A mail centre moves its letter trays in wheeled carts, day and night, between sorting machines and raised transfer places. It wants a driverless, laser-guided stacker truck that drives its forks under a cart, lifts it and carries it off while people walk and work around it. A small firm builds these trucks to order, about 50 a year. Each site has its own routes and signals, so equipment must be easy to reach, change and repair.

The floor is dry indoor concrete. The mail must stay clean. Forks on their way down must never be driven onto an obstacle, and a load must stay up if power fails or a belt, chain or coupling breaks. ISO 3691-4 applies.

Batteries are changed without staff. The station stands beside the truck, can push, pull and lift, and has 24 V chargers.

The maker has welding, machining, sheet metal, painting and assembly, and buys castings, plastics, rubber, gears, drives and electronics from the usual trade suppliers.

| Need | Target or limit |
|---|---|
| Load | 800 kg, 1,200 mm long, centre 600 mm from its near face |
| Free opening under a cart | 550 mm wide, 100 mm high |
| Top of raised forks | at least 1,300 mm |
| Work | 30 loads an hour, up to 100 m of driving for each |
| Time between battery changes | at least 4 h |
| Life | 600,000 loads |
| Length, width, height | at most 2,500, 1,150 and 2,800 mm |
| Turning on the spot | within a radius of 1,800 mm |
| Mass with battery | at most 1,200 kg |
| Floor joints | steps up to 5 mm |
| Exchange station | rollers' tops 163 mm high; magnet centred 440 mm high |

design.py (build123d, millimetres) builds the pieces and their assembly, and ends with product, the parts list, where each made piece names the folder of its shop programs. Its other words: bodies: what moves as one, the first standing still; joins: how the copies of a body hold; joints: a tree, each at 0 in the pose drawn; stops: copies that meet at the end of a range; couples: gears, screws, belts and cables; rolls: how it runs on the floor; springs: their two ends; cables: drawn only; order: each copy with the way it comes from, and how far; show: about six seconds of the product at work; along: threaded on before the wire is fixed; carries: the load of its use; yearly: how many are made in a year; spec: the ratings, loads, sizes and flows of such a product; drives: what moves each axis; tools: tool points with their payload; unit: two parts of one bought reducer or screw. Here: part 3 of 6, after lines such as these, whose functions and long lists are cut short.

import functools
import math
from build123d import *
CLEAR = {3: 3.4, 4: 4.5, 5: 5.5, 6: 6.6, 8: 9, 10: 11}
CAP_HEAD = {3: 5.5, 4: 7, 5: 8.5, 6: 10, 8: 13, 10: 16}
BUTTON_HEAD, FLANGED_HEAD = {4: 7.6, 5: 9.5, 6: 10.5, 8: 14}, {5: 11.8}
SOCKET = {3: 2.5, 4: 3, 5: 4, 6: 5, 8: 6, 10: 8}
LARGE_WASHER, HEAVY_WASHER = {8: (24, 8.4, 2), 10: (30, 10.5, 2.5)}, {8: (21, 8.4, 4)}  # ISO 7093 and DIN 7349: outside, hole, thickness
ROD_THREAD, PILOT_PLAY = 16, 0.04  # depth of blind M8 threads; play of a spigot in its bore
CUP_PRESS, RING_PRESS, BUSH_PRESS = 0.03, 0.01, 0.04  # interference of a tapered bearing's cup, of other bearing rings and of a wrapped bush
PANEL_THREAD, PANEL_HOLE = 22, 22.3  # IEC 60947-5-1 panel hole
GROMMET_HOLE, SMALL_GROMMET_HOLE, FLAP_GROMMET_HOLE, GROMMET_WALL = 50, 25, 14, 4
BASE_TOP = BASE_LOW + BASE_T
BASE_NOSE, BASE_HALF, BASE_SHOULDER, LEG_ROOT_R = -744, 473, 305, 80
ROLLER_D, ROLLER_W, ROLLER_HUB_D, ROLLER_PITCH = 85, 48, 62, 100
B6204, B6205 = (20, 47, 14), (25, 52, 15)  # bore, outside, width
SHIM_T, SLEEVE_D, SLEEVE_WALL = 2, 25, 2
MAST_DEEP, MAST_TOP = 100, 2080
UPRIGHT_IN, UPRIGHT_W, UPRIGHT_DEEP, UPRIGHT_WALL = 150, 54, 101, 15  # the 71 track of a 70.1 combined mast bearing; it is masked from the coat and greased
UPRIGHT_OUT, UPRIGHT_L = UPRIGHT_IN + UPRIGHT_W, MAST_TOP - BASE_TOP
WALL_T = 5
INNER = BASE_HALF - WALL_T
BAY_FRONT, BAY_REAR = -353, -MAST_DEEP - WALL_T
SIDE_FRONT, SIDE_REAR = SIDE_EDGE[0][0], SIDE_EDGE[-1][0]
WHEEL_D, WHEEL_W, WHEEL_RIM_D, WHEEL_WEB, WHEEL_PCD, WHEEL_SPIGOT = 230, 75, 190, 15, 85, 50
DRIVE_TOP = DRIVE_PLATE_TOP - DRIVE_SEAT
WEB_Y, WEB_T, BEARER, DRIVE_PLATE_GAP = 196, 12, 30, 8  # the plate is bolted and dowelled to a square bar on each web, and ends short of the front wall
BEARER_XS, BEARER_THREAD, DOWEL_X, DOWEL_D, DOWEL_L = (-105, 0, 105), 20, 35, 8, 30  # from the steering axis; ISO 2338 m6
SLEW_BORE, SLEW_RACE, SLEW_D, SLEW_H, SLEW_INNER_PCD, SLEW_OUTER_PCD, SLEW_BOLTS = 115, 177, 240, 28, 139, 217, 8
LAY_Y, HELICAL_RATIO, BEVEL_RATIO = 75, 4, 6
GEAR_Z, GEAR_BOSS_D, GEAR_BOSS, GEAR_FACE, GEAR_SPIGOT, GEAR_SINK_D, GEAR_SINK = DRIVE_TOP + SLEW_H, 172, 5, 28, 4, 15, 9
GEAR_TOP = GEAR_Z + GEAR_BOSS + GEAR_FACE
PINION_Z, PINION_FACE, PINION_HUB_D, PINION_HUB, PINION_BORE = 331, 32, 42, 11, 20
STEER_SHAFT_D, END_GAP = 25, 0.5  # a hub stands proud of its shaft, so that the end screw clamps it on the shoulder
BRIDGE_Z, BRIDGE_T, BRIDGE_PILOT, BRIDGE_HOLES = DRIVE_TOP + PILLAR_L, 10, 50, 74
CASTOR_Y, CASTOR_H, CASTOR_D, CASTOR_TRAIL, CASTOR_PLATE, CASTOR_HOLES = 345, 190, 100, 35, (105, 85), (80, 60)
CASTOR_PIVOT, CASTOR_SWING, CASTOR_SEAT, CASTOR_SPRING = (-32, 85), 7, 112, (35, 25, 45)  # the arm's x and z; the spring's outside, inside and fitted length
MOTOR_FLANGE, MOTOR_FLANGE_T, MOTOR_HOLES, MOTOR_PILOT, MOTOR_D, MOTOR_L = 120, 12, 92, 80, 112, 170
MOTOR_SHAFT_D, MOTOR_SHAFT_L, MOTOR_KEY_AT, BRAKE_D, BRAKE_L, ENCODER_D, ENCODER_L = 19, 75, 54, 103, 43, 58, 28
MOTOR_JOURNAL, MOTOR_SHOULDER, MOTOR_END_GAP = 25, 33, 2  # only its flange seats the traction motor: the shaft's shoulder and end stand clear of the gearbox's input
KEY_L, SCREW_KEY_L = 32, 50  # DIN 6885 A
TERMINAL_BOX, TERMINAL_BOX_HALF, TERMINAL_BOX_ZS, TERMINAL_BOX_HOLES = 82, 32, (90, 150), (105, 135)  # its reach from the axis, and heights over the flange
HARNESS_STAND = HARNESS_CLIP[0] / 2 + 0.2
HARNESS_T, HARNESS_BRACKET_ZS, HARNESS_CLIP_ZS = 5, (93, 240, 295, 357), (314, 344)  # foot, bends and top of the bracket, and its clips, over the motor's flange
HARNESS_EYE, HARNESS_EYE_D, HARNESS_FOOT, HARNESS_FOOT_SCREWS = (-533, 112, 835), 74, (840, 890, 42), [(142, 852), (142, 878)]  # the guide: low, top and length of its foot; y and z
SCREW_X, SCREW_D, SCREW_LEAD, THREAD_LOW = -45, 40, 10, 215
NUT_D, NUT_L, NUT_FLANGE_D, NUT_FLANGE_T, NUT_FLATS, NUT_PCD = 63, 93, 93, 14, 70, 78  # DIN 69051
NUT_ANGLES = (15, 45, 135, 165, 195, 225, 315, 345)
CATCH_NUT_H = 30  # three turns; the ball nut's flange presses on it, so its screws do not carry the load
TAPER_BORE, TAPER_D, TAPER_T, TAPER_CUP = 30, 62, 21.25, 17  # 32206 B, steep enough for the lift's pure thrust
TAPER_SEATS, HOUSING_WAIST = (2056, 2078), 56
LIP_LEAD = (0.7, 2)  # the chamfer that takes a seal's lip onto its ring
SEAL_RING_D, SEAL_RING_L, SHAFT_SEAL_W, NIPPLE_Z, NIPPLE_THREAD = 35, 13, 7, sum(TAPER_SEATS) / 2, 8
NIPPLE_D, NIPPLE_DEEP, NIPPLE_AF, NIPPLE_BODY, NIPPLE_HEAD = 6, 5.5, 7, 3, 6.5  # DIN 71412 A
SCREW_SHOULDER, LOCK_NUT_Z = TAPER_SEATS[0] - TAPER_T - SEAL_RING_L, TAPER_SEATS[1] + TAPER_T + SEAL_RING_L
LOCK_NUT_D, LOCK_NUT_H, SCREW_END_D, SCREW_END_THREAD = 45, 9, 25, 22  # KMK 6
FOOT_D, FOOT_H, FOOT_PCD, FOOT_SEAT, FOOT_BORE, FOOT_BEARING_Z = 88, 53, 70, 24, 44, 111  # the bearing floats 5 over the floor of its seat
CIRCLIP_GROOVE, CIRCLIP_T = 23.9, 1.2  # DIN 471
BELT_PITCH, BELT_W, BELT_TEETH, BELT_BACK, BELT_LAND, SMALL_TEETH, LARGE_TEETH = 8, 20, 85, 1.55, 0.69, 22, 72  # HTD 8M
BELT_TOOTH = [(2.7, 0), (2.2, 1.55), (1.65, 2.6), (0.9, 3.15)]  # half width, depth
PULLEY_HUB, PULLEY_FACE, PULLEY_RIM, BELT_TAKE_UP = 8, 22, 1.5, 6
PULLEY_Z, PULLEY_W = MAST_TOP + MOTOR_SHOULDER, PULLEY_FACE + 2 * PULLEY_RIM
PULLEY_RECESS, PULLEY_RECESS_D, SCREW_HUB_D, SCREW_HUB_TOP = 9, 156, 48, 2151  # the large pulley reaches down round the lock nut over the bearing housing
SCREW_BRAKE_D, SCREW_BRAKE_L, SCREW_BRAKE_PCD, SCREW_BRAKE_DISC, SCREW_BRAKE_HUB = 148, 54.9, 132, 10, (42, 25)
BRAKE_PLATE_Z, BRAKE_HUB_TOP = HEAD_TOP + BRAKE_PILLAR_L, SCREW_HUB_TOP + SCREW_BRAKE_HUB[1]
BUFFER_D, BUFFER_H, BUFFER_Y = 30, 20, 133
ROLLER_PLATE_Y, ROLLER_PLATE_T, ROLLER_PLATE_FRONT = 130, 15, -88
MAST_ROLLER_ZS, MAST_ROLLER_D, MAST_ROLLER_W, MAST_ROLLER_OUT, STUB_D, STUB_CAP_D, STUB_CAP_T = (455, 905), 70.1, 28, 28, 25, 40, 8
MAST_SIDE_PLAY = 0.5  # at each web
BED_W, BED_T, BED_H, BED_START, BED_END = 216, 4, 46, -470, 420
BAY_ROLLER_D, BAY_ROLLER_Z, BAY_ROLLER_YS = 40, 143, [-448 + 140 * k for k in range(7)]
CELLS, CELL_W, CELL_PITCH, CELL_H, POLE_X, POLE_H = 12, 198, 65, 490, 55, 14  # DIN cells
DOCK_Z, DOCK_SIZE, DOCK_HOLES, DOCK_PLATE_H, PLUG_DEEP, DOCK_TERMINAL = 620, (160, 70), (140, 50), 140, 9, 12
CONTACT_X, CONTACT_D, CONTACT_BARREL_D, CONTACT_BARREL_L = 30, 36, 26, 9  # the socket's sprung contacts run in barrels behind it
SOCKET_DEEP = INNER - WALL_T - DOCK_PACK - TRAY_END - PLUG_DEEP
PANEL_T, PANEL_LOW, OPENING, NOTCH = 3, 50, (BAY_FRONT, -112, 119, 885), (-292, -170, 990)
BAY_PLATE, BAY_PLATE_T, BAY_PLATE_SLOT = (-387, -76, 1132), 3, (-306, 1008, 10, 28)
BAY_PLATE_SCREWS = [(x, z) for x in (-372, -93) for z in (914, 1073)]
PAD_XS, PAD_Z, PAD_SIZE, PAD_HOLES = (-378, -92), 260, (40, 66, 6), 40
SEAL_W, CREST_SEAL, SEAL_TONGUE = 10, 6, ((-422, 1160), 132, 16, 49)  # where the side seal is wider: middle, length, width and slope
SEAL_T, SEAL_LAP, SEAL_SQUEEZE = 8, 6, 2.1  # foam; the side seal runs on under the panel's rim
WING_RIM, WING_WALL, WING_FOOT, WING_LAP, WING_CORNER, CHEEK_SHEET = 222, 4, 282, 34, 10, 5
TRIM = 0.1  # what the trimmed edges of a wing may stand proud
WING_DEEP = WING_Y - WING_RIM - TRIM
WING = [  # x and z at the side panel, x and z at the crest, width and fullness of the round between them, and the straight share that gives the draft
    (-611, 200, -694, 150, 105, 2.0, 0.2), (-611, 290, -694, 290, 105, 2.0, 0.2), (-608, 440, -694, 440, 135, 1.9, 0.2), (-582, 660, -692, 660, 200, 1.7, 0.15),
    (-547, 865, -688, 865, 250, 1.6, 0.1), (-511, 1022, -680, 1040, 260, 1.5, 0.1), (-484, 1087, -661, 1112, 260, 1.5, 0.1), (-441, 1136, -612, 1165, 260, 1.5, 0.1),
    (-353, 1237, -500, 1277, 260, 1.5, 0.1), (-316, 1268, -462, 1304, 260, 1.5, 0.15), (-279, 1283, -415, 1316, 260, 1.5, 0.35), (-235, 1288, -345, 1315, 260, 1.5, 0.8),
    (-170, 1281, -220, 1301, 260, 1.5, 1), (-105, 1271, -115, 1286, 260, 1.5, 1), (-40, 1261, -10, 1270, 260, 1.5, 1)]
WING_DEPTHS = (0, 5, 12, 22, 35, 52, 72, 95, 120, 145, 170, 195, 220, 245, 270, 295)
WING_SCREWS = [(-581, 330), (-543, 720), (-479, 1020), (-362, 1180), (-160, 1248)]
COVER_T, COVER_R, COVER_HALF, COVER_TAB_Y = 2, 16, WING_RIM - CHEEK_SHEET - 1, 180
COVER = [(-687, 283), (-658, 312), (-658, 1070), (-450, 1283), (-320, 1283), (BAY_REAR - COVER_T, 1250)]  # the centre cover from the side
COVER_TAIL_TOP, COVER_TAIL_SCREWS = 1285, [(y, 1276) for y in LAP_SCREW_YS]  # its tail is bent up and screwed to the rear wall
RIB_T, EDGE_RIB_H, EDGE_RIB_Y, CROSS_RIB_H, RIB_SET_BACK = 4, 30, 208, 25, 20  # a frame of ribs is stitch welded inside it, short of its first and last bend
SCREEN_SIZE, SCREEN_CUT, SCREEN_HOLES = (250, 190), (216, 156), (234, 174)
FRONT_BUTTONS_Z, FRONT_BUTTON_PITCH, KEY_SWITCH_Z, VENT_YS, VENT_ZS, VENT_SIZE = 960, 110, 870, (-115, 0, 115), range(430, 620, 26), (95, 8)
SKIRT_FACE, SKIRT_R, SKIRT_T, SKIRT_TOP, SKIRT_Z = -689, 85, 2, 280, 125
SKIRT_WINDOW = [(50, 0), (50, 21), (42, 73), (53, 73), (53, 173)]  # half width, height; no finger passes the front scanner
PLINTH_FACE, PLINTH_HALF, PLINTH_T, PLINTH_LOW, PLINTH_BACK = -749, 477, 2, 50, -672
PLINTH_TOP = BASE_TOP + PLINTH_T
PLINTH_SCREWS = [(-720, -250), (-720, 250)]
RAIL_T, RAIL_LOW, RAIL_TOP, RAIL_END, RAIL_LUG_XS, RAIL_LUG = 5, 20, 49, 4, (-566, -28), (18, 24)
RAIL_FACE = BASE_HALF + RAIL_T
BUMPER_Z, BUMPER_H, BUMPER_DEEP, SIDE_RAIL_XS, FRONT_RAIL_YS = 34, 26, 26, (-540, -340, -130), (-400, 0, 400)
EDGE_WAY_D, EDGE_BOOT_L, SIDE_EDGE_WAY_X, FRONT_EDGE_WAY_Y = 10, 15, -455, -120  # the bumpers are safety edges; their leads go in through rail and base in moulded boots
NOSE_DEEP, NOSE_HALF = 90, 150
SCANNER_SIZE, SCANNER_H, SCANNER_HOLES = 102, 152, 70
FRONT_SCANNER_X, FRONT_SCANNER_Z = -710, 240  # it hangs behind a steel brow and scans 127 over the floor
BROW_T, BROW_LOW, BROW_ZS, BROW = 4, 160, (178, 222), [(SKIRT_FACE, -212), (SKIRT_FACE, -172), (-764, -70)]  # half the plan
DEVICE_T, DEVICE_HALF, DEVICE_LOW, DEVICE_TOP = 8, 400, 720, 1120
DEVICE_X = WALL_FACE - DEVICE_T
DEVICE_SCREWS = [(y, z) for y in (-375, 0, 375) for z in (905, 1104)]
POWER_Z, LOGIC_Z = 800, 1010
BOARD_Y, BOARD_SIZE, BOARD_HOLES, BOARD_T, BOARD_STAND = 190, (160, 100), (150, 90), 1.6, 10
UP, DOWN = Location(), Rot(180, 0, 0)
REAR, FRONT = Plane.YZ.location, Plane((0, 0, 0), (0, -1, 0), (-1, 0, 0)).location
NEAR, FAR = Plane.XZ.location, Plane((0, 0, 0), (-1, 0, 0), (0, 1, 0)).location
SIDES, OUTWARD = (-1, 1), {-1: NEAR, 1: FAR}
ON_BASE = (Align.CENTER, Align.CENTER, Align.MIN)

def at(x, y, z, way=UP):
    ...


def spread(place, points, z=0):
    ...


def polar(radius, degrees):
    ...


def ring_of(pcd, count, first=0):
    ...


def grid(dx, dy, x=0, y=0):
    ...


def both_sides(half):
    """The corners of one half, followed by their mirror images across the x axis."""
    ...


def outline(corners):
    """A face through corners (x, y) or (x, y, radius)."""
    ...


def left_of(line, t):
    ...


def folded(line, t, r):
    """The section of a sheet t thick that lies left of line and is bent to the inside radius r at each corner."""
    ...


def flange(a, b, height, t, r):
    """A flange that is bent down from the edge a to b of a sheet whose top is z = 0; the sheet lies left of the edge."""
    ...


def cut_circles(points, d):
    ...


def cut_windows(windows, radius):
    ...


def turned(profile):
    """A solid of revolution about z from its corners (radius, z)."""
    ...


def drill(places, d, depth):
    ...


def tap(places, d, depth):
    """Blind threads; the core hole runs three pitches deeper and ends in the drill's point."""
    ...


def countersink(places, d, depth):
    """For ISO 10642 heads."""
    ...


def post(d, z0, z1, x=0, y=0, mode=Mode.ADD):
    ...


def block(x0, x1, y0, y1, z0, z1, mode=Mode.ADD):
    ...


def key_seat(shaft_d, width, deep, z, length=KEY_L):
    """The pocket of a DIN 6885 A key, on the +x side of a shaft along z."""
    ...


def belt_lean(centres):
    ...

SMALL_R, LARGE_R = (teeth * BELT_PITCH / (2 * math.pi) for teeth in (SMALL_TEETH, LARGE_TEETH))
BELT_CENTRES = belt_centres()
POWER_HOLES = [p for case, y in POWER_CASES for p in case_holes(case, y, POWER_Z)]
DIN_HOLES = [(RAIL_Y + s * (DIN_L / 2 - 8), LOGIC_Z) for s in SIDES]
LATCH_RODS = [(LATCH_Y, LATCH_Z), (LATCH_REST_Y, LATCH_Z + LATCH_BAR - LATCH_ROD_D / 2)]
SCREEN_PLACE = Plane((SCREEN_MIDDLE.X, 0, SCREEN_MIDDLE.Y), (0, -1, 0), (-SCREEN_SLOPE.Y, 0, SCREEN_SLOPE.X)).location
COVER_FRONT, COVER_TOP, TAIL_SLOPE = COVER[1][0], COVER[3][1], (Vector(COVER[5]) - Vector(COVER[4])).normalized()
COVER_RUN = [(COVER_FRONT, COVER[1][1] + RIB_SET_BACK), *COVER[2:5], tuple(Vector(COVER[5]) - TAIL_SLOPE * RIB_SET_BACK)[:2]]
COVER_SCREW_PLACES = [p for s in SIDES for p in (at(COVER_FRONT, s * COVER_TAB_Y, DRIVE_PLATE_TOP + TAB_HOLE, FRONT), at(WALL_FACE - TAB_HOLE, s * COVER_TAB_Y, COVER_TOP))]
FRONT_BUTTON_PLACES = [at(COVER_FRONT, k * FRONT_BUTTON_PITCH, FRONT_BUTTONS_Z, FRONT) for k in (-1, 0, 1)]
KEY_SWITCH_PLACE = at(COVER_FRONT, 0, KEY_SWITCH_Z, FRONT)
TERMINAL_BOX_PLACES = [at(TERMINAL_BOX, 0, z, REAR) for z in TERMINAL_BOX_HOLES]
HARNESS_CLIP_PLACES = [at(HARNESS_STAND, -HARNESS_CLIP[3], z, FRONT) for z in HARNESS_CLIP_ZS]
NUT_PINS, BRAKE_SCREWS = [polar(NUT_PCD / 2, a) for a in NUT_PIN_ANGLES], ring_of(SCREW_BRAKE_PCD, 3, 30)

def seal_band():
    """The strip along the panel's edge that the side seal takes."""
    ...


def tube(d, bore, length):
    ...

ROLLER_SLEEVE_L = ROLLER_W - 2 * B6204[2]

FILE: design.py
def make_bay_plate():
    (front, rear, top), (notch_front, notch_rear, notch_top), low = BAY_PLATE, NOTCH, OPENING[3]
    with BuildPart() as plate:
        with BuildSketch():
            add(outline([(front, low, 12), (notch_front, low, 3), (notch_front, notch_top, 4), (notch_rear, notch_top, 4), (notch_rear, low, 3), (rear, low, 12), (rear, top, 20), (front, top, 20)]))
            cut_windows([BAY_PLATE_SLOT], 4)
            cut_circles(BAY_PLATE_SCREWS, CLEAR[6])
        extrude(amount=BAY_PLATE_T)
    return plate.part


def make_docking_pad():
    with BuildPart() as pad:
        with BuildSketch():
            RectangleRounded(*PAD_SIZE[:2], 3)
        extrude(amount=PAD_SIZE[2])
        countersink([at(0, s * PAD_HOLES / 2, PAD_SIZE[2]) for s in SIDES], 5, PAD_SIZE[2])
    return pad.part


def wing_spot(row, depth):
    """The point of a row that lies depth inboard of the side frame."""
    x0, z0, x1, z1, wide, fullness, straight = row
    share = (1 - straight) * (1 - (1 - min((depth + 2) / wide, 1)) ** fullness) ** (1 / fullness) + straight * depth / WING_DEEP
    return Vector(x0 + (x1 - x0) * share, depth, z0 + (z1 - z0) * share)


def wing_curve(points):
    runs = [0]
    for a, b in zip(WING, WING[1:]):
        runs.append(runs[-1] + math.dist(a[:2], b[:2]) + math.dist(a[2:4], b[2:4]))
    return Edge.make_spline(points, parameters=runs)

def wing_line(depth, wall=0):
    """The wing's outline at that depth, or that of the room wall inside it."""
    points = []
    for row in WING:
        outer = depth - wall
        for _ in range(4 if wall else 0):
            along = wing_curve([wing_spot(r, outer) for r in WING]).tangent_at(wing_spot(row, outer))
            inward = (wing_spot(row, outer + 0.5) - wing_spot(row, outer - 0.5)).cross(along).normalized()
            point, outer = wing_spot(row, outer) + inward * wall, depth - wall * inward.Y
        points.append(Vector(point.X, depth, point.Z) if wall else wing_spot(row, depth))
    return wing_curve(points)


def wing_section(line, more=0):
    """The line closed by a corner, more beyond its ends."""
    a, b = line @ 0, line @ 1
    corner = Vector(b.X + more, a.Y, a.Z - more)
    return Face(Wire([line, Edge.make_line(b, corner), Edge.make_line(corner, a)]))


@functools.cache
def wing_body(wall=0):
    depths = [d + wall * (1 - d / WING_DEPTHS[-1]) - 2 * (d == WING_DEPTHS[-1] and not wall) for d in WING_DEPTHS]
    body = Solid.make_loft([wing_section(wing_line(d, wall), wall * (5 + d / 20)).outer_wire() for d in depths])
    return body.fillet(WING_CORNER - wall, [body.edges().group_by(Axis.Y)[0].sort_by(SortBy.LENGTH)[-1]])


@functools.cache
def wing_opening():
    """What lies inside the wing's flange."""
    edge = wing_curve([Vector(row[0], 0, row[1]) for row in WING])
    ways = [edge.tangent_at(Vector(row[0], 0, row[1])) for row in WING]
    return wing_section(wing_curve([Vector(row[0] + way.Z * (WING_LAP + SEAL_W), 0, row[1] - way.X * (WING_LAP + SEAL_W)) for row, way in zip(WING, ways)]), 10)


@functools.cache
def make_near_wing():
    """Its flange lies behind the side frame at y = 0."""
    with BuildPart() as wing:
        block(BASE_NOSE, BAY_REAR - 5 * TRIM, -1, WING_DEEP, WING_FOOT, MAST_TOP)
        add(wing_body(), mode=Mode.INTERSECT)
        add(wing_body(WING_WALL), mode=Mode.SUBTRACT)
        extrude(wing_opening(), 2 * WING_WALL, both=True, mode=Mode.SUBTRACT)
        drill([at(x, 0, z, NEAR) for x, z in WING_SCREWS], 5, WING_WALL + 1)
    return wing.part


def make_far_wing():
    with BuildPart() as wing:
        add(make_near_wing().mirror(Plane.XZ))
    return wing.part


def make_wing_cheek():
    """Closes the inner side of a wing down to the centre cover."""
    lap = 25
    with BuildPart() as cheek:
        with BuildSketch():
            add(Plane.XZ.offset(-WING_DEEP).to_local_coords(wing_section(wing_line(WING_DEEP))))
            add(outline([(BASE_NOSE, WING_FOOT), (COVER_FRONT + lap, WING_FOOT), (COVER_FRONT + lap, COVER[2][1] - 10, 40), (COVER[3][0] + 10, COVER_TOP - lap, 40),
                         (COVER[4][0], COVER_TOP - lap, 40), (BAY_REAR, COVER[5][1] - lap), (BAY_REAR, MAST_TOP), (BASE_NOSE, MAST_TOP)]), mode=Mode.INTERSECT)
        extrude(amount=CHEEK_SHEET)
    return cheek.part


def make_side_seal():
    band, (middle, long, wide, slope) = seal_band(), SEAL_TONGUE
    with BuildPart() as seal:
        with BuildSketch():
            add(band)
            with Locations(middle):
                SlotOverall(long, wide, rotation=slope)
        extrude(amount=SEAL_T)
    return seal.part


def make_crest_seal():
    with BuildPart() as seal:
        extrude(folded(COVER_RUN, CREST_SEAL, COVER_R + COVER_T), SEAL_T, dir=(0, 0, 1))
    return seal.part


def make_centre_cover():
    with BuildPart() as cover:
        extrude(Plane.XZ * folded([(COVER[-1][0], COVER_TAIL_TOP), *COVER[::-1]], COVER_T, COVER_R), COVER_HALF, both=True)
        with BuildSketch(Plane(SCREEN_PLACE)):
            RectangleRounded(*SCREEN_CUT, 4)
        with BuildSketch(Plane.YZ.offset(COVER_FRONT + COVER_T)):
            with Locations(*[(y, z) for y in VENT_YS for z in VENT_ZS]):
                SlotOverall(*VENT_SIZE)
        extrude(amount=COVER_T, both=True, mode=Mode.SUBTRACT)
        drill([SCREEN_PLACE * Pos(x, y) for x, y in grid(*SCREEN_HOLES)], CLEAR[4], COVER_T)
        drill([*FRONT_BUTTON_PLACES, KEY_SWITCH_PLACE], PANEL_HOLE, COVER_T)
        drill(COVER_SCREW_PLACES, CLEAR[6], COVER_T)
        drill(spread(REAR, COVER_TAIL_SCREWS, BAY_REAR), CLEAR[5], COVER_T)
    return cover.part


def make_edge_rib():
    """It follows the inside of the centre cover, and keeps clear of its bends."""
    with BuildPart() as rib:
        extrude(folded(left_of(COVER_RUN[::-1], COVER_T), EDGE_RIB_H, COVER_R), RIB_T, dir=(0, 0, 1))
    return rib.part


def make_cross_rib():
    """It stands on the centre cover at y = 0."""
    with BuildPart() as rib:
        Box(2 * EDGE_RIB_Y, CROSS_RIB_H, RIB_T, align=(Align.CENTER, Align.MIN, Align.CENTER))
    return rib.part


def make_skirt():
    with BuildPart() as skirt:
        extrude(folded(both_sides([(SIDE_FRONT, INNER), (SKIRT_FACE, INNER)]), SKIRT_T, SKIRT_R - SKIRT_T), SKIRT_TOP - PLINTH_TOP, dir=(0, 0, 1))
        with BuildSketch(Plane.YZ.offset(SKIRT_FACE)):
            add(outline(SKIRT_WINDOW + [(-y, z) for y, z in reversed(SKIRT_WINDOW)]))
        extrude(amount=SKIRT_T, mode=Mode.SUBTRACT)
        drill([at(SKIRT_FACE, s * WEB_Y, z - PLINTH_TOP, FRONT) for s in SIDES for z in (SKIRT_Z, *BROW_ZS)], CLEAR[6], SKIRT_T)
    return skirt.part


def make_plinth():
    """Its top is z = 0."""
    bend, end = 2 * PLINTH_T, SIDE_FRONT - 1
    front, half = PLINTH_FACE + bend, PLINTH_HALF - bend
    with BuildPart() as plinth:
        with BuildSketch():
            add(outline(both_sides([(front, half - 2), (front + 2, half - 2), (front + 2, half), (end, half), (end, half - 18), (PLINTH_BACK, half - 66, 20)])))
            cut_circles(PLINTH_SCREWS, CLEAR[6])
        extrude(amount=-PLINTH_T)
        for a, b in (((front, half - 2), (front, 2 - half)), ((end, half), (front + 2, half)), ((front + 2, -half), (end, -half))):
            add(flange(a, b, PLINTH_TOP - PLINTH_LOW, PLINTH_T, PLINTH_T))
    return plinth.part


def make_side_rail():
    with BuildPart() as rail:
        with BuildSketch():
            add(outline([(BASE_NOSE - RAIL_T, RAIL_LOW), (RAIL_END, RAIL_LOW), (RAIL_END, RAIL_TOP), (BASE_NOSE - RAIL_T, RAIL_TOP)]))
            with Locations(*[(x, RAIL_TOP) for x in RAIL_LUG_XS]):
                RectangleRounded(*RAIL_LUG, 3)
            cut_circles([(x, BUMPER_Z) for x in SIDE_RAIL_XS], CLEAR[6])
            cut_circles([(SIDE_EDGE_WAY_X, BUMPER_Z)], EDGE_WAY_D)
        extrude(amount=RAIL_T)
    return rail.part


def make_front_rail():
    with BuildPart() as rail:
        with BuildSketch():
            add(outline([(-BASE_HALF, RAIL_LOW), (BASE_HALF, RAIL_LOW), (BASE_HALF, RAIL_TOP), (-BASE_HALF, RAIL_TOP)]))
            cut_circles([(y, BUMPER_Z) for y in FRONT_RAIL_YS], CLEAR[6])
            cut_circles([(-FRONT_EDGE_WAY_Y, BUMPER_Z)], EDGE_WAY_D)
        extrude(amount=RAIL_T)
    return rail.part


SIDE_BUMPER_L, FRONT_BUMPER_L = RAIL_END - BASE_NOSE + RAIL_T, 2 * RAIL_FACE
EDGE_SECTION, NOSE_SECTION = (BUMPER_DEEP, BUMPER_H / 2), (NOSE_DEEP, BASE_TOP - BUMPER_Z)  # depth, and the top of the back; the nose leans on the plinth


def bumper(length, mitres, lead_x, swells=()):
    """A bought safety edge along x with its back on y = 0 and a hollow for its contact strip, which is not drawn.

    mitres says which of its two ends run out at 45 degrees; swells are the x and the section of places between them.
    """
    half = BUMPER_H / 2
    stations = [(-BUMPER_DEEP, EDGE_SECTION), *([(0, EDGE_SECTION), *swells, (length, EDGE_SECTION)] if swells else []), (length + BUMPER_DEEP, EDGE_SECTION)]
    with BuildPart() as strip:
        loft([Plane.YZ.offset(x) * outline([(0, top), *both_sides([(deep - 12, half), (deep - 3, 8), (deep, 3)]), (0, -half), (0, -6), (4, -6), (4, 6), (0, 6)]) for x, (deep, top) in stations], ruled=True)
        loft([Plane.YZ.offset(x) * outline(both_sides([(deep - 18, 7), (deep - 11, 7), (deep - 6, 2)])) for x, (deep, _) in stations], ruled=True, mode=Mode.SUBTRACT)
        plan = outline([(0, 0), (length, 0), (length + mitres[1] * NOSE_DEEP, NOSE_DEEP), (-mitres[0] * NOSE_DEEP, NOSE_DEEP)])
        extrude(plan, NOSE_DEEP, both=True, mode=Mode.INTERSECT)
        with Locations(at(lead_x, 4, 0, NEAR)):
            Cylinder(EDGE_WAY_D / 2, 4 + EDGE_BOOT_L, align=ON_BASE)
    return strip.part


def make_side_bumper():
    return bumper(SIDE_BUMPER_L, (1, 0), SIDE_EDGE_WAY_X - BASE_NOSE + RAIL_T)


def make_front_bumper():
    return bumper(FRONT_BUMPER_L, (1, 1), RAIL_FACE + FRONT_EDGE_WAY_Y, [(RAIL_FACE + s * NOSE_HALF, NOSE_SECTION) for s in SIDES])


# ---------------------------------------------------------------- carriers of the electrics
def make_device_plate():
    """The heat sink of the motor controllers."""
    with BuildPart() as plate:
        with BuildSketch():
            with Locations((0, (DEVICE_LOW + DEVICE_TOP) / 2)):
                RectangleRounded(2 * DEVICE_HALF, DEVICE_TOP - DEVICE_LOW, 10)
            cut_circles(DEVICE_SCREWS, CLEAR[5])
            cut_circles(LATCH_RODS[:1], LARGE_WASHER[8][0] + 4)
            cut_circles(POWER_HOLES + DIN_HOLES + HARNESS_FOOT_SCREWS, 5)
            cut_circles(grid(*BOARD_HOLES, BOARD_Y, LOGIC_Z), 3)
        extrude(amount=DEVICE_T)
    return plate.part


def make_harness_bracket():
    """It turns with the traction motor, whose origin it shares, and brings the harness onto the steering axis."""
    foot, knee, neck, top = HARNESS_BRACKET_ZS
    with BuildPart() as bracket:
        extrude(Plane.XZ * folded([(HARNESS_STAND, top), (HARNESS_STAND, neck), (TERMINAL_BOX, knee), (TERMINAL_BOX, foot)], HARNESS_T, HARNESS_T), TERMINAL_BOX_HALF, both=True)
        ends = bracket.edges().filter_by(Axis.X).group_by(Axis.Z)
        fillet(ends[0] + ends[-1], 5)
        drill([place * Pos(0, 0, HARNESS_T) for place in TERMINAL_BOX_PLACES], CLEAR[6], HARNESS_T)
        drill(HARNESS_CLIP_PLACES, 6, HARNESS_T)
    return bracket.part


def make_harness_guide():
    """The harness lies loose in the grommet of its eye; its face is z = 0, and its foot is bent back."""
    (x, y, z), (low, top, long), r, root = HARNESS_EYE, HARNESS_FOOT, HARNESS_EYE_D / 2, DEVICE_X - 2 * HARNESS_T
    with BuildPart() as guide:
        with BuildSketch():
            add(outline([(root, low), (root, top), (x - r, z + r, r - 5), (x - r, z - r, r - 5), (x + r, z - r, r)]))
            cut_circles([(x, z)], GROMMET_HOLE)
        extrude(amount=-HARNESS_T)
        add(flange((root, low), (root, top), long, HARNESS_T, HARNESS_T))
        drill([at(DEVICE_X, hole_z, y - hole_y, REAR) for hole_y, hole_z in HARNESS_FOOT_SCREWS], CLEAR[5], HARNESS_T)
    return guide.part


def make_scanner_brow():
    """It takes a blow past the front scanner to the drive webs."""
    with BuildPart() as brow:
        extrude(folded(both_sides(BROW), BROW_T, BROW_T), FRONT_SCANNER_Z - BROW_LOW, dir=(0, 0, 1))
        drill([at(SKIRT_FACE - BROW_T, s * WEB_Y, z - BROW_LOW, FRONT) for s in SIDES for z in BROW_ZS], CLEAR[6], BROW_T)
    return brow.part


def make_brow_lid():
    (_, knee), (nose_x, nose), half = *BROW[1:], SCANNER_SIZE / 2
    with BuildPart() as lid:
        with BuildSketch():
            add(outline(both_sides([(nose_x - BROW_T, nose - 1, 8), (SKIRT_FACE - BROW_T, knee - 1), (SKIRT_FACE - 1, knee - 1), (SKIRT_FACE - 1, -half), (FRONT_SCANNER_X + half, -half, 10)])))
            cut_circles(grid(SCANNER_HOLES, SCANNER_HOLES, FRONT_SCANNER_X), CLEAR[5])
        extrude(amount=WALL_T)
    return lid.part


def make_io_board():
    with BuildPart() as board:
        with BuildSketch():
            Rectangle(*BOARD_SIZE)
            cut_circles(grid(*BOARD_HOLES), 3.2)
        extrude(amount=BOARD_T)
    return board.part


# ---------------------------------------------------------------- bought: fasteners and bearings
@functools.cache
def screw(standard, d, length):
    """The face that bears on the work is z = 0, and the shank points down."""
    r, tip = d / 2, min(0.6, 0.12 * d)
    shank = [(0, -length), (r - tip, -length), (r, tip - length)]
    with BuildPart() as piece:
        if standard == "ISO4762":
            head, top = CAP_HEAD[d] / 2, d
            add(turned([*shank, (r, 0), (head, 0), (head, 0.9 * d), (head - 0.1 * d, d), (0, d)]))
        elif standard == "ISO7380":
            head, top = BUTTON_HEAD[d] / 2, 0.55 * d
            add(turned([*shank, (r, 0), (head, 0), (head, 0.08 * d), (0.8 * head, 0.34 * d), (0.48 * head, top), (0, top)]))
        elif standard == "flanged":
            rim, head, top = FLANGED_HEAD[d] / 2, BUTTON_HEAD[d] / 2, 0.55 * d
            add(turned([*shank, (r, 0), (rim, 0), (rim, 0.2 * d), (0.9 * head, 0.2 * d), (0.75 * head, 0.4 * d), (0.48 * head, top), (0, top)]))
        elif standard == "ISO10642":
            top = 0
            add(turned([*shank, (r, -0.62 * d), (1.12 * d, 0), (0, 0)]))
        else:
            top = 0
            add(turned([*shank, (r, 0), (0, 0)]))
        with BuildSketch(Plane.XY.offset(top)):
            RegularPolygon((SOCKET[d] if standard == "ISO4762" else 0.55 * d) / 2, 6, major_radius=False)
        extrude(amount=-0.42 * d, mode=Mode.SUBTRACT)
    return piece.part


def hexagon(flats, bore, high):
    with BuildPart() as nut:
        with BuildSketch():
            RegularPolygon(flats / 2, 6, major_radius=False)
            Circle(bore / 2, mode=Mode.SUBTRACT)
        extrude(amount=high)
    return nut.part


def make_lift_motor_nut():
    with BuildPart() as nut:
        add(hexagon(13, 8, 6.8))
        add(turned([(4, 6.8), (6.1, 6.8), (6.1, 8.3), (5.2, 9.2), (4, 9.2)]))
    return nut.part


def make_dowel():
    with BuildPart() as pin:
        Cylinder(DOWEL_D / 2, DOWEL_L, align=ON_BASE)
        chamfer(pin.edges().filter_by(GeomType.CIRCLE), 0.5)
    return pin.part


def parallel_key(width, high, length=KEY_L):
    """DIN 6885 A, lying along y."""
    with BuildPart() as key:
        with BuildSketch():
            SlotOverall(length, width, rotation=90)
        extrude(amount=high)
    return key.part


def spring_clip(bore, outside, thick):
    with BuildPart() as clip:
        add(tube(outside, bore, thick))
        block(0, outside, -0.36 * bore, 0.36 * bore, 0, thick, Mode.SUBTRACT)
    return clip.part


def make_circlip():
    """DIN 471 25 x 1.2, sprung into its groove; its gap is at -y."""
    inner, lug, back, hole, wide, gap = CIRCLIP_GROOVE / 2, 4.4, 3, 2, 4, 4.2
    across = (gap + wide) / 2
    with BuildPart() as ring:
        with BuildSketch() as flat:
            with Locations((0, 0.2 * back)):
                Circle(inner + 0.8 * back)
            with Locations((-across, -0.6 * inner), (across, -0.6 * inner)):
                Rectangle(wide, inner + lug, align=(Align.CENTER, Align.MAX))
            Circle(inner + lug, mode=Mode.INTERSECT)
            Circle(inner, mode=Mode.SUBTRACT)
            Rectangle(gap, inner + 2 * lug, align=(Align.CENTER, Align.MAX), mode=Mode.SUBTRACT)
            fillet(flat.vertices(), 0.15 * back)
            cut_circles([(s * across, -math.sqrt((inner + lug - hole) ** 2 - across ** 2)) for s in SIDES], hole)
        extrude(amount=CIRCLIP_T)
    return ring.part


def race(size, more):
    r, wide = size[0] / 2 + 4.3 + more, size[2]
    return [(r, 0), (r, wide / 4), (r + 2, wide / 2), (r, 3 * wide / 4), (r, wide)]


def inner_ring(size):
    with BuildPart() as ring:
        add(turned([(size[0] / 2, 0), *race(size, 0), (size[0] / 2, size[2])]))
    return ring.part


def outer_ring(size):
    with BuildPart() as ring:
        add(turned([(size[1] / 2, 0), *race(size, 0.05), (size[1] / 2, size[2])]))
    return ring.part


def make_taper_cup():
    """32206 B; the cup's back is z = 0."""
    with BuildPart() as cup:
        add(turned([(23.3, 0), (TAPER_D / 2 - 1, 0), (TAPER_D / 2, 1), (TAPER_D / 2, TAPER_CUP), (29.6, TAPER_CUP)]))
    return cup.part


def make_taper_cone():
    with BuildPart() as cone:
        add(turned([(TAPER_BORE / 2, 1.25), (23.7, 1.25), (29.55, TAPER_CUP), (23.5, TAPER_CUP + 1), (23.5, TAPER_T), (TAPER_BORE / 2, TAPER_T)]))
    return cone.part


def make_seal_ring():
    bore, r, (narrow, long) = TAPER_BORE / 2, SEAL_RING_D / 2, LIP_LEAD
    with BuildPart() as ring:
        add(turned([(bore, 0), (r, 0), (r, SEAL_RING_L - long), (r - narrow, SEAL_RING_L), (bore, SEAL_RING_L)]))
    return ring.part


def make_shaft_seal():
    """DIN 3760 A; its open side, with the spring, is up."""
    r, wide = SEAL_RING_D / 2, SHAFT_SEAL_W
    high = TAPER_D / 2 - r
    ring = [(0.93, 0), (1, 0.1), (1, 0.9), (0.93, 1), (0.76, 1), (0.72, 0.95), (0.72, 0.28)]
    lip = [(0.3, 0.28), (0.25, 0.42), (0.36, 0.6), (0.36, 0.88), (0.3, 0.95), (0.23, 0.95), (0, 0.72), (0.2, 0.28), (0.22, 0)]
    with BuildPart() as seal:
        add(turned([(r + a * high, b * wide) for a, b in ring] + [(r + a * wide, b * wide) for a, b in lip]))
    return seal.part


def make_grease_nipple():
    with BuildPart() as nipple:
        Cylinder(NIPPLE_D / 2, NIPPLE_DEEP, align=(Align.CENTER, Align.CENTER, Align.MAX))
        chamfer(nipple.edges().group_by(Axis.Z)[0], 0.6)
        with BuildSketch():
            RegularPolygon(NIPPLE_AF / 2, 6, major_radius=False, rotation=30)
        extrude(amount=NIPPLE_BODY)
        with Locations((0, 0, NIPPLE_BODY)):
            add(turned([(0, 0), (3, 0), (2.45, 1.4), (2.45, 2.8), (NIPPLE_HEAD / 2, 3.8), (NIPPLE_HEAD / 2, 4.9), (1.6, 7.5), (0, 7.5)]))
        with Locations((0, 0, NIPPLE_BODY + 7.5)):
            Cylinder(1, 1, mode=Mode.SUBTRACT)
            with Locations((0, 0, -0.9)):
                Sphere(0.9)  # the ball that closes it
        post(2.5, -NIPPLE_DEEP, NIPPLE_BODY, mode=Mode.SUBTRACT)
    return nipple.part


def make_lock_nut():
    with BuildPart() as nut:
        with BuildSketch():
            Circle(LOCK_NUT_D / 2)
            Circle(TAPER_BORE / 2, mode=Mode.SUBTRACT)
            with PolarLocations(LOCK_NUT_D / 2, 4):
                Rectangle(4, 5, mode=Mode.SUBTRACT)
        extrude(amount=LOCK_NUT_H)
    return nut.part


def make_buffer(high=BUFFER_H):
    with BuildPart() as buffer:
        post(BUFFER_D, 0, high)
        fillet(buffer.edges().group_by(Axis.Z)[-1], 2)
        post(8, -16, 0)
    return buffer.part


def make_wing_insert():
    with BuildPart() as insert:
        add(turned([(2, 0), (2.5, 0), (2.5, -WING_WALL), (2, -WING_WALL)]))
    return insert.part


def grommet(d, wall=WALL_T):
    """Its groove grips a wall that begins at z = 0."""
    hole, lip, bore = d / 2, 0.54 * d, d / 2 - GROMMET_WALL
    with BuildPart() as ring:
        add(turned([(bore, -2), (lip, -2), (lip, 0), (hole, 0), (hole, wall), (lip, wall), (lip, wall + 2), (bore, wall + 2)]))
    return ring.part


# ---------------------------------------------------------------- bought: wheels and rollers
def tyre(d, bore, wide, edge):
    with BuildPart() as tread:
        add(turned([(bore / 2, -wide / 2), (d / 2, -wide / 2, edge), (d / 2, wide / 2, edge), (bore / 2, wide / 2)]))
    return tread.part


def make_roller_hub():
    seat, waist, half, shoulder_z = (B6204[1] - RING_PRESS) / 2, 20, ROLLER_W / 2, ROLLER_SLEEVE_L / 2
    with BuildPart() as hub:
        add(turned([(seat, -half), (ROLLER_HUB_D / 2, -half), (ROLLER_HUB_D / 2, half), (seat, half), (seat, shoulder_z), (waist, shoulder_z), (waist, -shoulder_z), (seat, -shoulder_z)]))
    return hub.part


def make_wheel_centre():
    """Its web lies from z = -WHEEL_WEB to 0."""
    rim, half = WHEEL_RIM_D / 2, WHEEL_W / 2
    with BuildPart() as centre:
        add(turned([(WHEEL_SPIGOT / 2, 0), (rim - 10, 0, 6), (rim - 8, half), (rim, half), (rim, -half), (rim - 8, -half), (rim - 10, -WHEEL_WEB, 6), (WHEEL_SPIGOT / 2, -WHEEL_WEB)]))
        drill([at(x, y, 0) for x, y in ring_of(WHEEL_PCD, 5)], CLEAR[10], WHEEL_WEB)
    return centre.part


def make_castor_plate():
    """The castor's parts have their origin on the floor, under the swivel."""
    with BuildPart() as plate:
        with BuildSketch(Plane.XY.offset(CASTOR_H)):
            RectangleRounded(*CASTOR_PLATE, 8)
            cut_circles(grid(*CASTOR_HOLES), 8)
        extrude(amount=-10)
        post(20, CASTOR_H - 26, CASTOR_H - 10)
    return plate.part


def make_castor_fork():
    """It swivels. The spring holds the arm's tail against its cross bar; the post inside the spring ends the arm's swing."""
    (x, z), head, swing = CASTOR_PIVOT, CASTOR_SEAT + CASTOR_SPRING[2], math.radians(CASTOR_SWING)
    with BuildPart() as fork:
        post(72, head, CASTOR_H - 10.1)
        block(-36, CASTOR_TRAIL + 20, -29.5, 29.5, head, head + 6)
        post(20.1, CASTOR_H - 26.1, CASTOR_H, mode=Mode.SUBTRACT)
        with BuildSketch(Plane.XZ.offset(25.5), Plane.XZ.offset(-29.5)):
            add(outline([(-36, head), (x - 24, z + 22), (x - 24, z + 12), (x - 10, z - 12, 8), (x + 12, z - 12, 8), (10, head)]))
        extrude(amount=4)
        block(x - 24, x - 16, -25.5, 25.5, z + 12, z + 22)
        post(20, z + (CASTOR_SEAT - z) / math.cos(swing) + (CASTOR_TRAIL + 10 - x) * math.tan(swing), head, CASTOR_TRAIL)
        with Locations(at(x, 0, z, NEAR)):
            Cylinder(6, 59)
    return fork.part


def make_castor_arm():
    (x, z), axle = CASTOR_PIVOT, CASTOR_D / 2
    with BuildPart() as arm:
        with BuildSketch(Plane.XZ.offset(21), Plane.XZ.offset(-25)):
            add(outline([(x - 24, z + 12), (x - 8, z - 12, 8), (CASTOR_TRAIL - 8, axle - 14, 10), (CASTOR_TRAIL + 16, axle - 14, 10),
                         (CASTOR_TRAIL + 20, CASTOR_SEAT), (CASTOR_TRAIL - 22, CASTOR_SEAT), (x, z + 12)]))
            cut_circles([CASTOR_PIVOT], 12.1)
        extrude(amount=4)
        block(CASTOR_TRAIL - 20, CASTOR_TRAIL + 19, -21, 21, CASTOR_SEAT - 6, CASTOR_SEAT)
        with Locations(at(CASTOR_TRAIL, 0, axle, NEAR)):
            Cylinder(7.5, 50)
    return arm.part


def make_bay_roller_axle():
    with BuildPart() as axle:
        Cylinder(7, BED_W - 2 * BED_T)
        drill([at(0, 0, BED_W / 2 - BED_T), at(0, 0, BED_T - BED_W / 2, DOWN)], 8, 16)
    return axle.part


def make_bay_roller():
    half = BED_W / 2 - BED_T - 2
    with BuildPart() as roller:
        add(turned([(7.05, -half), (BAY_ROLLER_D / 2, -half, 2), (BAY_ROLLER_D / 2, half, 2), (7.05, half), (7.05, half - 14), (18, half - 14), (18, 14 - half), (7.05, 14 - half)]))
    return roller.part


def make_mast_roller_stub():
    """Its end holds the side roller, which runs on the upright's web; the shim under its shoulder sets the play there."""
    with BuildPart() as stub:
        post(STUB_D - PILOT_PLAY, 1, ROLLER_PLATE_T + SHIM_T)
        chamfer(stub.edges().group_by(Axis.Z)[0], 1)
        post(52, ROLLER_PLATE_T + SHIM_T, MAST_ROLLER_OUT - 0.1)
        post(45, MAST_ROLLER_OUT - 0.1, MAST_ROLLER_OUT + MAST_ROLLER_W + 0.1)
        post(52, MAST_ROLLER_OUT + MAST_ROLLER_W + 0.1, UPRIGHT_OUT - UPRIGHT_WALL - ROLLER_PLATE_Y - MAST_SIDE_PLAY)
        chamfer(stub.edges().group_by(Axis.Z)[-1], 2)
        drill([at(0, 0, 1, DOWN)], 10, 25)
    return stub.part


# ---------------------------------------------------------------- bought: drives
def make_slewing_inner_ring():
    race = SLEW_RACE / 2 - 0.05
    with BuildPart() as ring:
        add(turned([(SLEW_BORE / 2, 0), (race, 0), (race, 8), (race + 6, SLEW_H / 2), (race, SLEW_H - 8), (race, SLEW_H), (SLEW_BORE / 2, SLEW_H)]))
        drill([at(x, y, SLEW_H) for x, y in ring_of(SLEW_INNER_PCD, SLEW_BOLTS, 22.5)], CLEAR[8], SLEW_H)
    return ring.part


def make_slewing_outer_ring():
    race = SLEW_RACE / 2 + 0.05
    with BuildPart() as ring:
        add(turned([(SLEW_D / 2, 0), (race, 0), (race, 8), (race + 6, SLEW_H / 2), (race, SLEW_H - 8), (race, SLEW_H), (SLEW_D / 2, SLEW_H)]))
        bolts = [at(x, y, SLEW_H) for x, y in ring_of(SLEW_OUTER_PCD, SLEW_BOLTS, 22.5)]
        drill(bolts, CLEAR[8], SLEW_H)
        drill(bolts, 14, 9)
    return ring.part


def make_gearbox_case():
    """The gearbox's parts have their origin on the floor, on the steering axis."""
    with BuildPart() as case:
        with Locations(at(0, 43, WHEEL_D / 2, FAR)):
            Cylinder(88, 62, align=ON_BASE)
        fillet(case.edges().filter_by(GeomType.CIRCLE).sort_by(Axis.Y)[-1], 12)
        block(-42, 42, 43, 104, WHEEL_D / 2, 240)
        post(160, 238, DRIVE_TOP)
        post(132, 238, 280, y=LAY_Y)
        post(SLEW_BORE - 0.04, DRIVE_TOP, DRIVE_TOP + 10)
        drill([at(0, 97, WHEEL_D / 2, FAR)], 152, 46)  # oil bath of the bevel pair
        drill([at(0, 52, WHEEL_D / 2, FAR)], WHEEL_SPIGOT + 0.1, 10)
        post(25.1, 185, 246, y=LAY_Y, mode=Mode.SUBTRACT)
        post(122, 246, 272, y=LAY_Y, mode=Mode.SUBTRACT)  # room of the helical pair
        post(40.1, 246, GEAR_Z, mode=Mode.SUBTRACT)
        post(60.1, 283.9, 298.1, mode=Mode.SUBTRACT)  # input bearing
        drill([at(x, y, DRIVE_TOP) for x, y in ring_of(SLEW_INNER_PCD, SLEW_BOLTS, 22.5)], 8, 22)
    return case.part


def make_gearbox_input():
    socket, top = (GEAR_TOP - reach - MOTOR_END_GAP for reach in (MOTOR_SHAFT_L, MOTOR_SHOULDER))
    with BuildPart() as shaft:
        post(2 * LAY_Y / (1 + HELICAL_RATIO), 246.2, 272)  # pinion at its pitch circle
        post(40, 272, top)
        post(60, 284, 298)
        post(MOTOR_SHAFT_D, socket, top, mode=Mode.SUBTRACT)
        block(0, MOTOR_SHAFT_D / 2 + 2.8, -3, 3, socket, top, Mode.SUBTRACT)
    return shaft.part


def make_gearbox_lay_shaft():
    with BuildPart() as shaft:
        post(2 * LAY_Y * HELICAL_RATIO / (1 + HELICAL_RATIO) - 0.4, 246.2, 271.8, y=LAY_Y)  # wheel at its pitch circle
        post(25, 187, 247, y=LAY_Y)
        with Locations((0, LAY_Y, 160)):
            Cone(7.5, 12, 27, align=ON_BASE)
    return shaft.part


def make_gearbox_output():
    """About z, placed with the wheel."""
    with BuildPart() as shaft:
        add(turned([(0, -5), (WHEEL_SPIGOT / 2, -5), (WHEEL_SPIGOT / 2, -WHEEL_WEB), (55, -WHEEL_WEB), (55, -42.8), (WHEEL_SPIGOT / 2, -42.8), (WHEEL_SPIGOT / 2, -51.2),
                    (72, -51.2), (72, -62.7), (45, -67.2), (45, -60), (20, -60), (20, -96.8), (0, -96.8)]))  # bevel wheel at its pitch cone
        drill([at(x, y, -WHEEL_WEB) for x, y in ring_of(WHEEL_PCD, 5)], 10, 20)
    return shaft.part

def make_motor_stator():
    """The motor's parts have their origin in the flange's face; the shaft points down and the terminal box to +x."""
    with BuildPart() as stator:
        with BuildSketch():
            RectangleRounded(MOTOR_FLANGE, MOTOR_FLANGE, 10)
            cut_circles(grid(MOTOR_HOLES, MOTOR_HOLES), CLEAR[8])
        extrude(amount=MOTOR_FLANGE_T)
        post(MOTOR_PILOT - 0.04, -3, 0)
        with BuildSketch(Plane.XY.offset(MOTOR_FLANGE_T)):
            Circle(MOTOR_D / 2)
            with PolarLocations(MOTOR_D / 2, 16, 11.25):
                Rectangle(8, 8, mode=Mode.SUBTRACT)
        extrude(amount=MOTOR_L - MOTOR_FLANGE_T)
        block(50, TERMINAL_BOX, -TERMINAL_BOX_HALF, TERMINAL_BOX_HALF, *TERMINAL_BOX_ZS)
        drill(TERMINAL_BOX_PLACES, 6, 10)
        post(61, 20, MOTOR_L - 20, mode=Mode.SUBTRACT)
        post(MOTOR_JOURNAL + 0.1, -3, MOTOR_L, mode=Mode.SUBTRACT)
    return stator.part


def make_motor_rotor():
    with BuildPart() as rotor:
        post(MOTOR_SHAFT_D, -MOTOR_SHAFT_L, -MOTOR_SHOULDER)
        chamfer(rotor.edges().group_by(Axis.Z)[0], 1)
        post(MOTOR_JOURNAL, -MOTOR_SHOULDER, MOTOR_L)
        post(60, 20.2, MOTOR_L - 20.2)
        post(14, MOTOR_L, MOTOR_L + BRAKE_L + 16)
        key_seat(MOTOR_SHAFT_D, 6, 3.5, -MOTOR_KEY_AT)
    return rotor.part


def make_brake_coil():
    with BuildPart() as coil:
        post(BRAKE_D, MOTOR_L + 8, MOTOR_L + BRAKE_L)
        chamfer(coil.edges().group_by(Axis.Z)[-1], 1)
        for x, y in ring_of(90, 3):
            post(9, MOTOR_L, MOTOR_L + BRAKE_L + 5, x, y)
        post(31, MOTOR_L, MOTOR_L + BRAKE_L, mode=Mode.SUBTRACT)
    return coil.part


def make_brake_disc():
    with BuildPart() as disc:
        post(78, MOTOR_L + 0.3, MOTOR_L + 7.7)
        post(30, MOTOR_L + 0.3, MOTOR_L + 20)
        post(14, MOTOR_L, MOTOR_L + 20, mode=Mode.SUBTRACT)
    return disc.part


def make_motor_encoder():
    low = MOTOR_L + BRAKE_L
    with BuildPart() as encoder:
        post(ENCODER_D, low, low + ENCODER_L)
        fillet(encoder.edges().group_by(Axis.Z)[-1], 3)
        with Locations(at(ENCODER_D / 2 - 4, 0, low + 16, REAR)):
            Cylinder(7, 16, align=ON_BASE)
        post(14.1, low, low + 17, mode=Mode.SUBTRACT)
    return encoder.part


STEER_SHAFT_L, STEER_KEY_AT = BRIDGE_Z + BRIDGE_T - PINION_Z, 36


def steering_unit(steps):
    """A flanged case whose face is z = 0; steps are its diameters and their ends. Its socket points to +x."""
    with BuildPart() as case:
        with BuildSketch():
            RectangleRounded(90, 90, 8)
            cut_circles(grid(BRIDGE_HOLES, BRIDGE_HOLES), CLEAR[6])
        extrude(amount=10)
        post(BRIDGE_PILOT - 0.04, -6, 0)
        for d, top in steps:
            post(d, 10, top)
        with Locations(at(0, 0, top - 18, REAR)):
            Cylinder(9, d / 2 + 14, align=ON_BASE)
        post(STEER_SHAFT_D + 0.1, -6, 40.1, mode=Mode.SUBTRACT)
    return case.part


def make_steering_motor():
    return steering_unit([(80, 85), (70, 215)])


def make_steering_encoder():
    return steering_unit([(66, 45), (58, 100)])


def steering_shaft():
    end, shoulder_z = END_GAP - STEER_SHAFT_L, PINION_FACE + PINION_HUB - STEER_SHAFT_L
    with BuildPart() as shaft:
        post(PINION_BORE, end, shoulder_z)
        chamfer(shaft.edges().group_by(Axis.Z)[0], 1)
        post(STEER_SHAFT_D, shoulder_z, 40)
        key_seat(PINION_BORE, 6, 3.5, -STEER_KEY_AT)
        tap([at(0, 0, end, DOWN)], 8, ROD_THREAD)
    return shaft.part


SCREW_END_Z, SCREW_TOP = PULLEY_Z + PULLEY_RECESS, BRAKE_HUB_TOP - END_GAP
SCREW_KEY_Z = (SCREW_END_Z + SCREW_TOP) / 2  # one key takes the pulley and the brake
CIRCLIP_Z = FOOT_BEARING_Z - CIRCLIP_T


def make_ball_screw():
    r, grooves = SCREW_D / 2, range(THREAD_LOW + SCREW_LEAD, int(SCREW_SHOULDER) - 5, SCREW_LEAD)
    thread = [p for z in grooves for p in ((r, z - 3), (r - 3, z), (r, z + 3))]
    journal, shoulder_z, cone_z = (B6205[0] + RING_PRESS) / 2, FOOT_BEARING_Z + B6205[2], SCREW_SHOULDER + SEAL_RING_L
    tight, sliding = (TAPER_BORE + RING_PRESS) / 2, TAPER_BORE / 2  # seats of the lower seal ring and of both cones, which the lock nut sets
    with BuildPart() as shaft:
        add(turned([(0, CIRCLIP_Z - 5), (journal - 1, CIRCLIP_Z - 5), (journal, CIRCLIP_Z - 4), (journal, CIRCLIP_Z - 0.1), (CIRCLIP_GROOVE / 2, CIRCLIP_Z - 0.1), (CIRCLIP_GROOVE / 2, FOOT_BEARING_Z), (journal, FOOT_BEARING_Z),
                    (journal, shoulder_z), (16, shoulder_z), (16, THREAD_LOW), (r, THREAD_LOW), *thread, (r, SCREW_SHOULDER), (tight, SCREW_SHOULDER), (tight, cone_z), (sliding, cone_z),
                    (sliding, TAPER_SEATS[0]), (sliding - 1, TAPER_SEATS[0] + 3), (sliding - 1, TAPER_SEATS[1]), (sliding, TAPER_SEATS[1]), (sliding, SCREW_END_Z - 1), (sliding - 1, SCREW_END_Z),
                    (SCREW_END_D / 2, SCREW_END_Z), (SCREW_END_D / 2, SCREW_TOP - 1), (SCREW_END_D / 2 - 1, SCREW_TOP), (0, SCREW_TOP)]))
        key_seat(SCREW_END_D, 8, 4, SCREW_KEY_Z, SCREW_KEY_L)
        tap([at(0, 0, SCREW_TOP)], 10, SCREW_END_THREAD)
    return shaft.part


def make_ball_nut():
    """The top of its flange is z = 0."""
    with BuildPart() as nut:
        with BuildSketch():
            Circle(NUT_FLANGE_D / 2)
            Rectangle(NUT_FLANGE_D, NUT_FLATS, mode=Mode.INTERSECT)
            cut_circles([polar(NUT_PCD / 2, a) for a in NUT_ANGLES], CLEAR[8])
        extrude(amount=-NUT_FLANGE_T)
        post(NUT_D - 0.03, 0, NUT_L - NUT_FLANGE_T)
        chamfer(nut.edges().group_by(Axis.Z)[-1], 1)
        post(SCREW_D + 0.1, -NUT_FLANGE_T, NUT_L, mode=Mode.SUBTRACT)
    return nut.part


def make_catch_nut():
    """It lies under the ball nut's flange; its thread runs clear in the ball track and is not drawn."""
    with BuildPart() as nut:
        add(tube(NUT_FLANGE_D, SCREW_D + 0.1, CATCH_NUT_H))
        drill([at(x, y, CATCH_NUT_H) for x, y in NUT_PINS], CLEAR[8], CATCH_NUT_H)
    return nut.part


def belt_point(s, h):
    """The point that lies s along the belt from where it leaves the small pulley, and h outside its pitch line."""
    a = belt_lean(BELT_CENTRES)
    run, wrap = BELT_CENTRES * math.cos(a), LARGE_R * (math.pi + 2 * a)
    for length, centre, r, start, straight in ((run, 0, SMALL_R, math.pi / 2 + a, True), (wrap, BELT_CENTRES, LARGE_R, math.pi / 2 + a, False),
                                               (run, BELT_CENTRES, LARGE_R, -math.pi / 2 - a, True), (math.inf, 0, SMALL_R, -math.pi / 2 - a, False)):
        if s <= length:
            t, on = (start, s) if straight else (start - s / r, 0)
            return centre + (r + h) * math.cos(t) + on * math.sin(t), (r + h) * math.sin(t) - on * math.cos(t)
        s -= length


def make_belt():
    """Its origin is on the small pulley's axis."""
    a = belt_lean(BELT_CENTRES)
    run, wrap, whole = BELT_CENTRES * math.cos(a), LARGE_R * (math.pi + 2 * a), BELT_PITCH * BELT_TEETH
    tooth = [(-u, depth) for u, depth in BELT_TOOTH] + BELT_TOOTH[::-1]
    with BuildPart() as belt:
        with BuildSketch():
            with BuildLine():
                back = [belt_point(s, BELT_BACK) for s in (0, run, run + wrap / 2, run + wrap, 2 * run + wrap, (whole + 2 * run + wrap) / 2)]
                Line(*back[:2])
                ThreePointArc(*back[1:4])
                Line(*back[3:5])
                ThreePointArc(*back[4:], back[0])
            make_face()
            add(outline([belt_point((k + 0.5) * BELT_PITCH + u, -BELT_LAND - depth) for k in range(BELT_TEETH) for u, depth in tooth]), mode=Mode.SUBTRACT)
        extrude(amount=BELT_W / 2, both=True)
    return belt.part


def pulley(teeth, belt_tooth, centre, bore, hub_d, top, key_w, key_deep):
    """Its grooves are clocked to the belt's tooth of that number; the hub points up and the keyway to +x."""
    r = teeth * BELT_PITCH / (2 * math.pi) - BELT_LAND - 0.04
    x, y = belt_point((belt_tooth + 0.5) * BELT_PITCH, 0)
    with BuildPart() as wheel:
        with BuildSketch(Plane.XY.offset(PULLEY_RIM)):
            Circle(r)
            with PolarLocations(r, teeth, math.degrees(math.atan2(y, x - centre))):
                add(outline(both_sides([(1, 3.2), *[(-depth - 0.3, u + 0.3) for u, depth in BELT_TOOTH[1:]]])), mode=Mode.SUBTRACT)
        extrude(amount=PULLEY_FACE)
        for z in (0, PULLEY_W - PULLEY_RIM):
            post(2 * r + 6, z, z + PULLEY_RIM)
        post(hub_d, PULLEY_W, top)
        post(bore, 0, top, mode=Mode.SUBTRACT)
        block(0, bore / 2 + key_deep, -key_w / 2, key_w / 2, 0, top, Mode.SUBTRACT)
    return wheel.part


MOTOR_HUB_D = 42
PULLEY_SET_SCREW = at(0, MOTOR_HUB_D / 2, PULLEY_W + PULLEY_HUB / 2, FAR)


def make_motor_pulley():
    """It stands on the shoulder of the motor's shaft."""
    with BuildPart() as wheel:
        add(pulley(SMALL_TEETH, BELT_TEETH - 4, 0, MOTOR_SHAFT_D, MOTOR_HUB_D, PULLEY_W + PULLEY_HUB, 6, 2.8))
        drill([PULLEY_SET_SCREW], 6, MOTOR_HUB_D / 2)
    return wheel.part


def make_screw_pulley():
    with BuildPart() as wheel:
        add(pulley(LARGE_TEETH, 30, BELT_CENTRES, SCREW_END_D, SCREW_HUB_D, SCREW_HUB_TOP - PULLEY_Z, 8, 3.3))
        post(PULLEY_RECESS_D, 0, PULLEY_RECESS, mode=Mode.SUBTRACT)
    return wheel.part


def make_screw_brake():
    """Coil and armature, drawn released; it stands on three sleeves on z = 0, and its leads leave at +y."""
    low = SCREW_BRAKE_DISC + 0.3
    with BuildPart() as brake:
        post(SCREW_BRAKE_D, low, SCREW_BRAKE_L)
        chamfer(brake.edges().group_by(Axis.Z)[-1], 1.5)
        for x, y in BRAKE_SCREWS:
            post(11, 0, low, x, y)
        post(SCREW_BRAKE_HUB[0] + 1, 0, SCREW_BRAKE_L, mode=Mode.SUBTRACT)
        drill([at(x, y, SCREW_BRAKE_L) for x, y in BRAKE_SCREWS], 6.4, SCREW_BRAKE_L)
    return brake.part


def make_screw_brake_rotor():
    hub_d, hub_l = SCREW_BRAKE_HUB
    with BuildPart() as rotor:
        post(SCREW_BRAKE_PCD - 13, 0, SCREW_BRAKE_DISC)
        post(hub_d, 0, hub_l)
        post(SCREW_END_D, 0, hub_l, mode=Mode.SUBTRACT)
        block(0, SCREW_END_D / 2 + 3.3, -4, 4, 0, hub_l, Mode.SUBTRACT)
    return rotor.part


# ---------------------------------------------------------------- bought: battery and electrics
POLE_PLACES = [at(s * POLE_X, 0, CELL_H + POLE_H) for s in SIDES]


def make_cell():
    with BuildPart() as cell:
        Box(CELL_W, CELL_PITCH, CELL_H, align=ON_BASE)
        chamfer(cell.edges().filter_by(Axis.X).group_by(Axis.Z)[0] + cell.edges().filter_by(Axis.X).group_by(Axis.Z)[-1], 5)
        for s in SIDES:
            post(24, CELL_H, CELL_H + POLE_H, s * POLE_X)
        drill(POLE_PLACES, 10, 16)
        post(30, CELL_H, CELL_H + 10)  # valve
    return cell.part


def make_cell_link():
    """With its two captive M10 pole screws."""
    with BuildPart() as link:
        with BuildSketch():
            SlotCenterToCenter(CELL_PITCH, 26, rotation=90)
        extrude(amount=10)
        for s in SIDES:
            post(20, 10, 18, y=s * CELL_PITCH / 2)
            post(10, -12, 0, y=s * CELL_PITCH / 2)
    return link.part


def make_cell_fuse():
    """It takes the place of the middle link."""
    with BuildPart() as fuse:
        add(make_cell_link())
        block(-13, 13, -20, 20, 10, 24)
    return fuse.part


def dock_half(hole, body, deep):
    """A half of the docking connector, with its back on z = 0, two contact faces, and two terminals at its top."""
    top = DOCK_SIZE[1] / 2
    with BuildPart() as half:
        with BuildSketch():
            RectangleRounded(*DOCK_SIZE, 6)
            cut_circles(grid(*DOCK_HOLES), hole)
        extrude(amount=6)
        block(-2 * CONTACT_X, 2 * CONTACT_X, -top, top, 6, body)
        for s in SIDES:
            post(CONTACT_D, body, deep, s * CONTACT_X)
            block(s * CONTACT_X - 8, s * CONTACT_X + 8, top, top + 15, 1, DOCK_TERMINAL)
    return half.part


def make_dock_plug():
    return dock_half(CLEAR[5], PLUG_DEEP - 1, PLUG_DEEP)


def make_dock_socket():
    """Its contacts are drawn pushed in."""
    with BuildPart() as socket:
        add(dock_half(5, SOCKET_DEEP - 8, SOCKET_DEEP))
        for s in SIDES:
            post(CONTACT_BARREL_D, -CONTACT_BARREL_L, 0, s * CONTACT_X)
    return socket.part
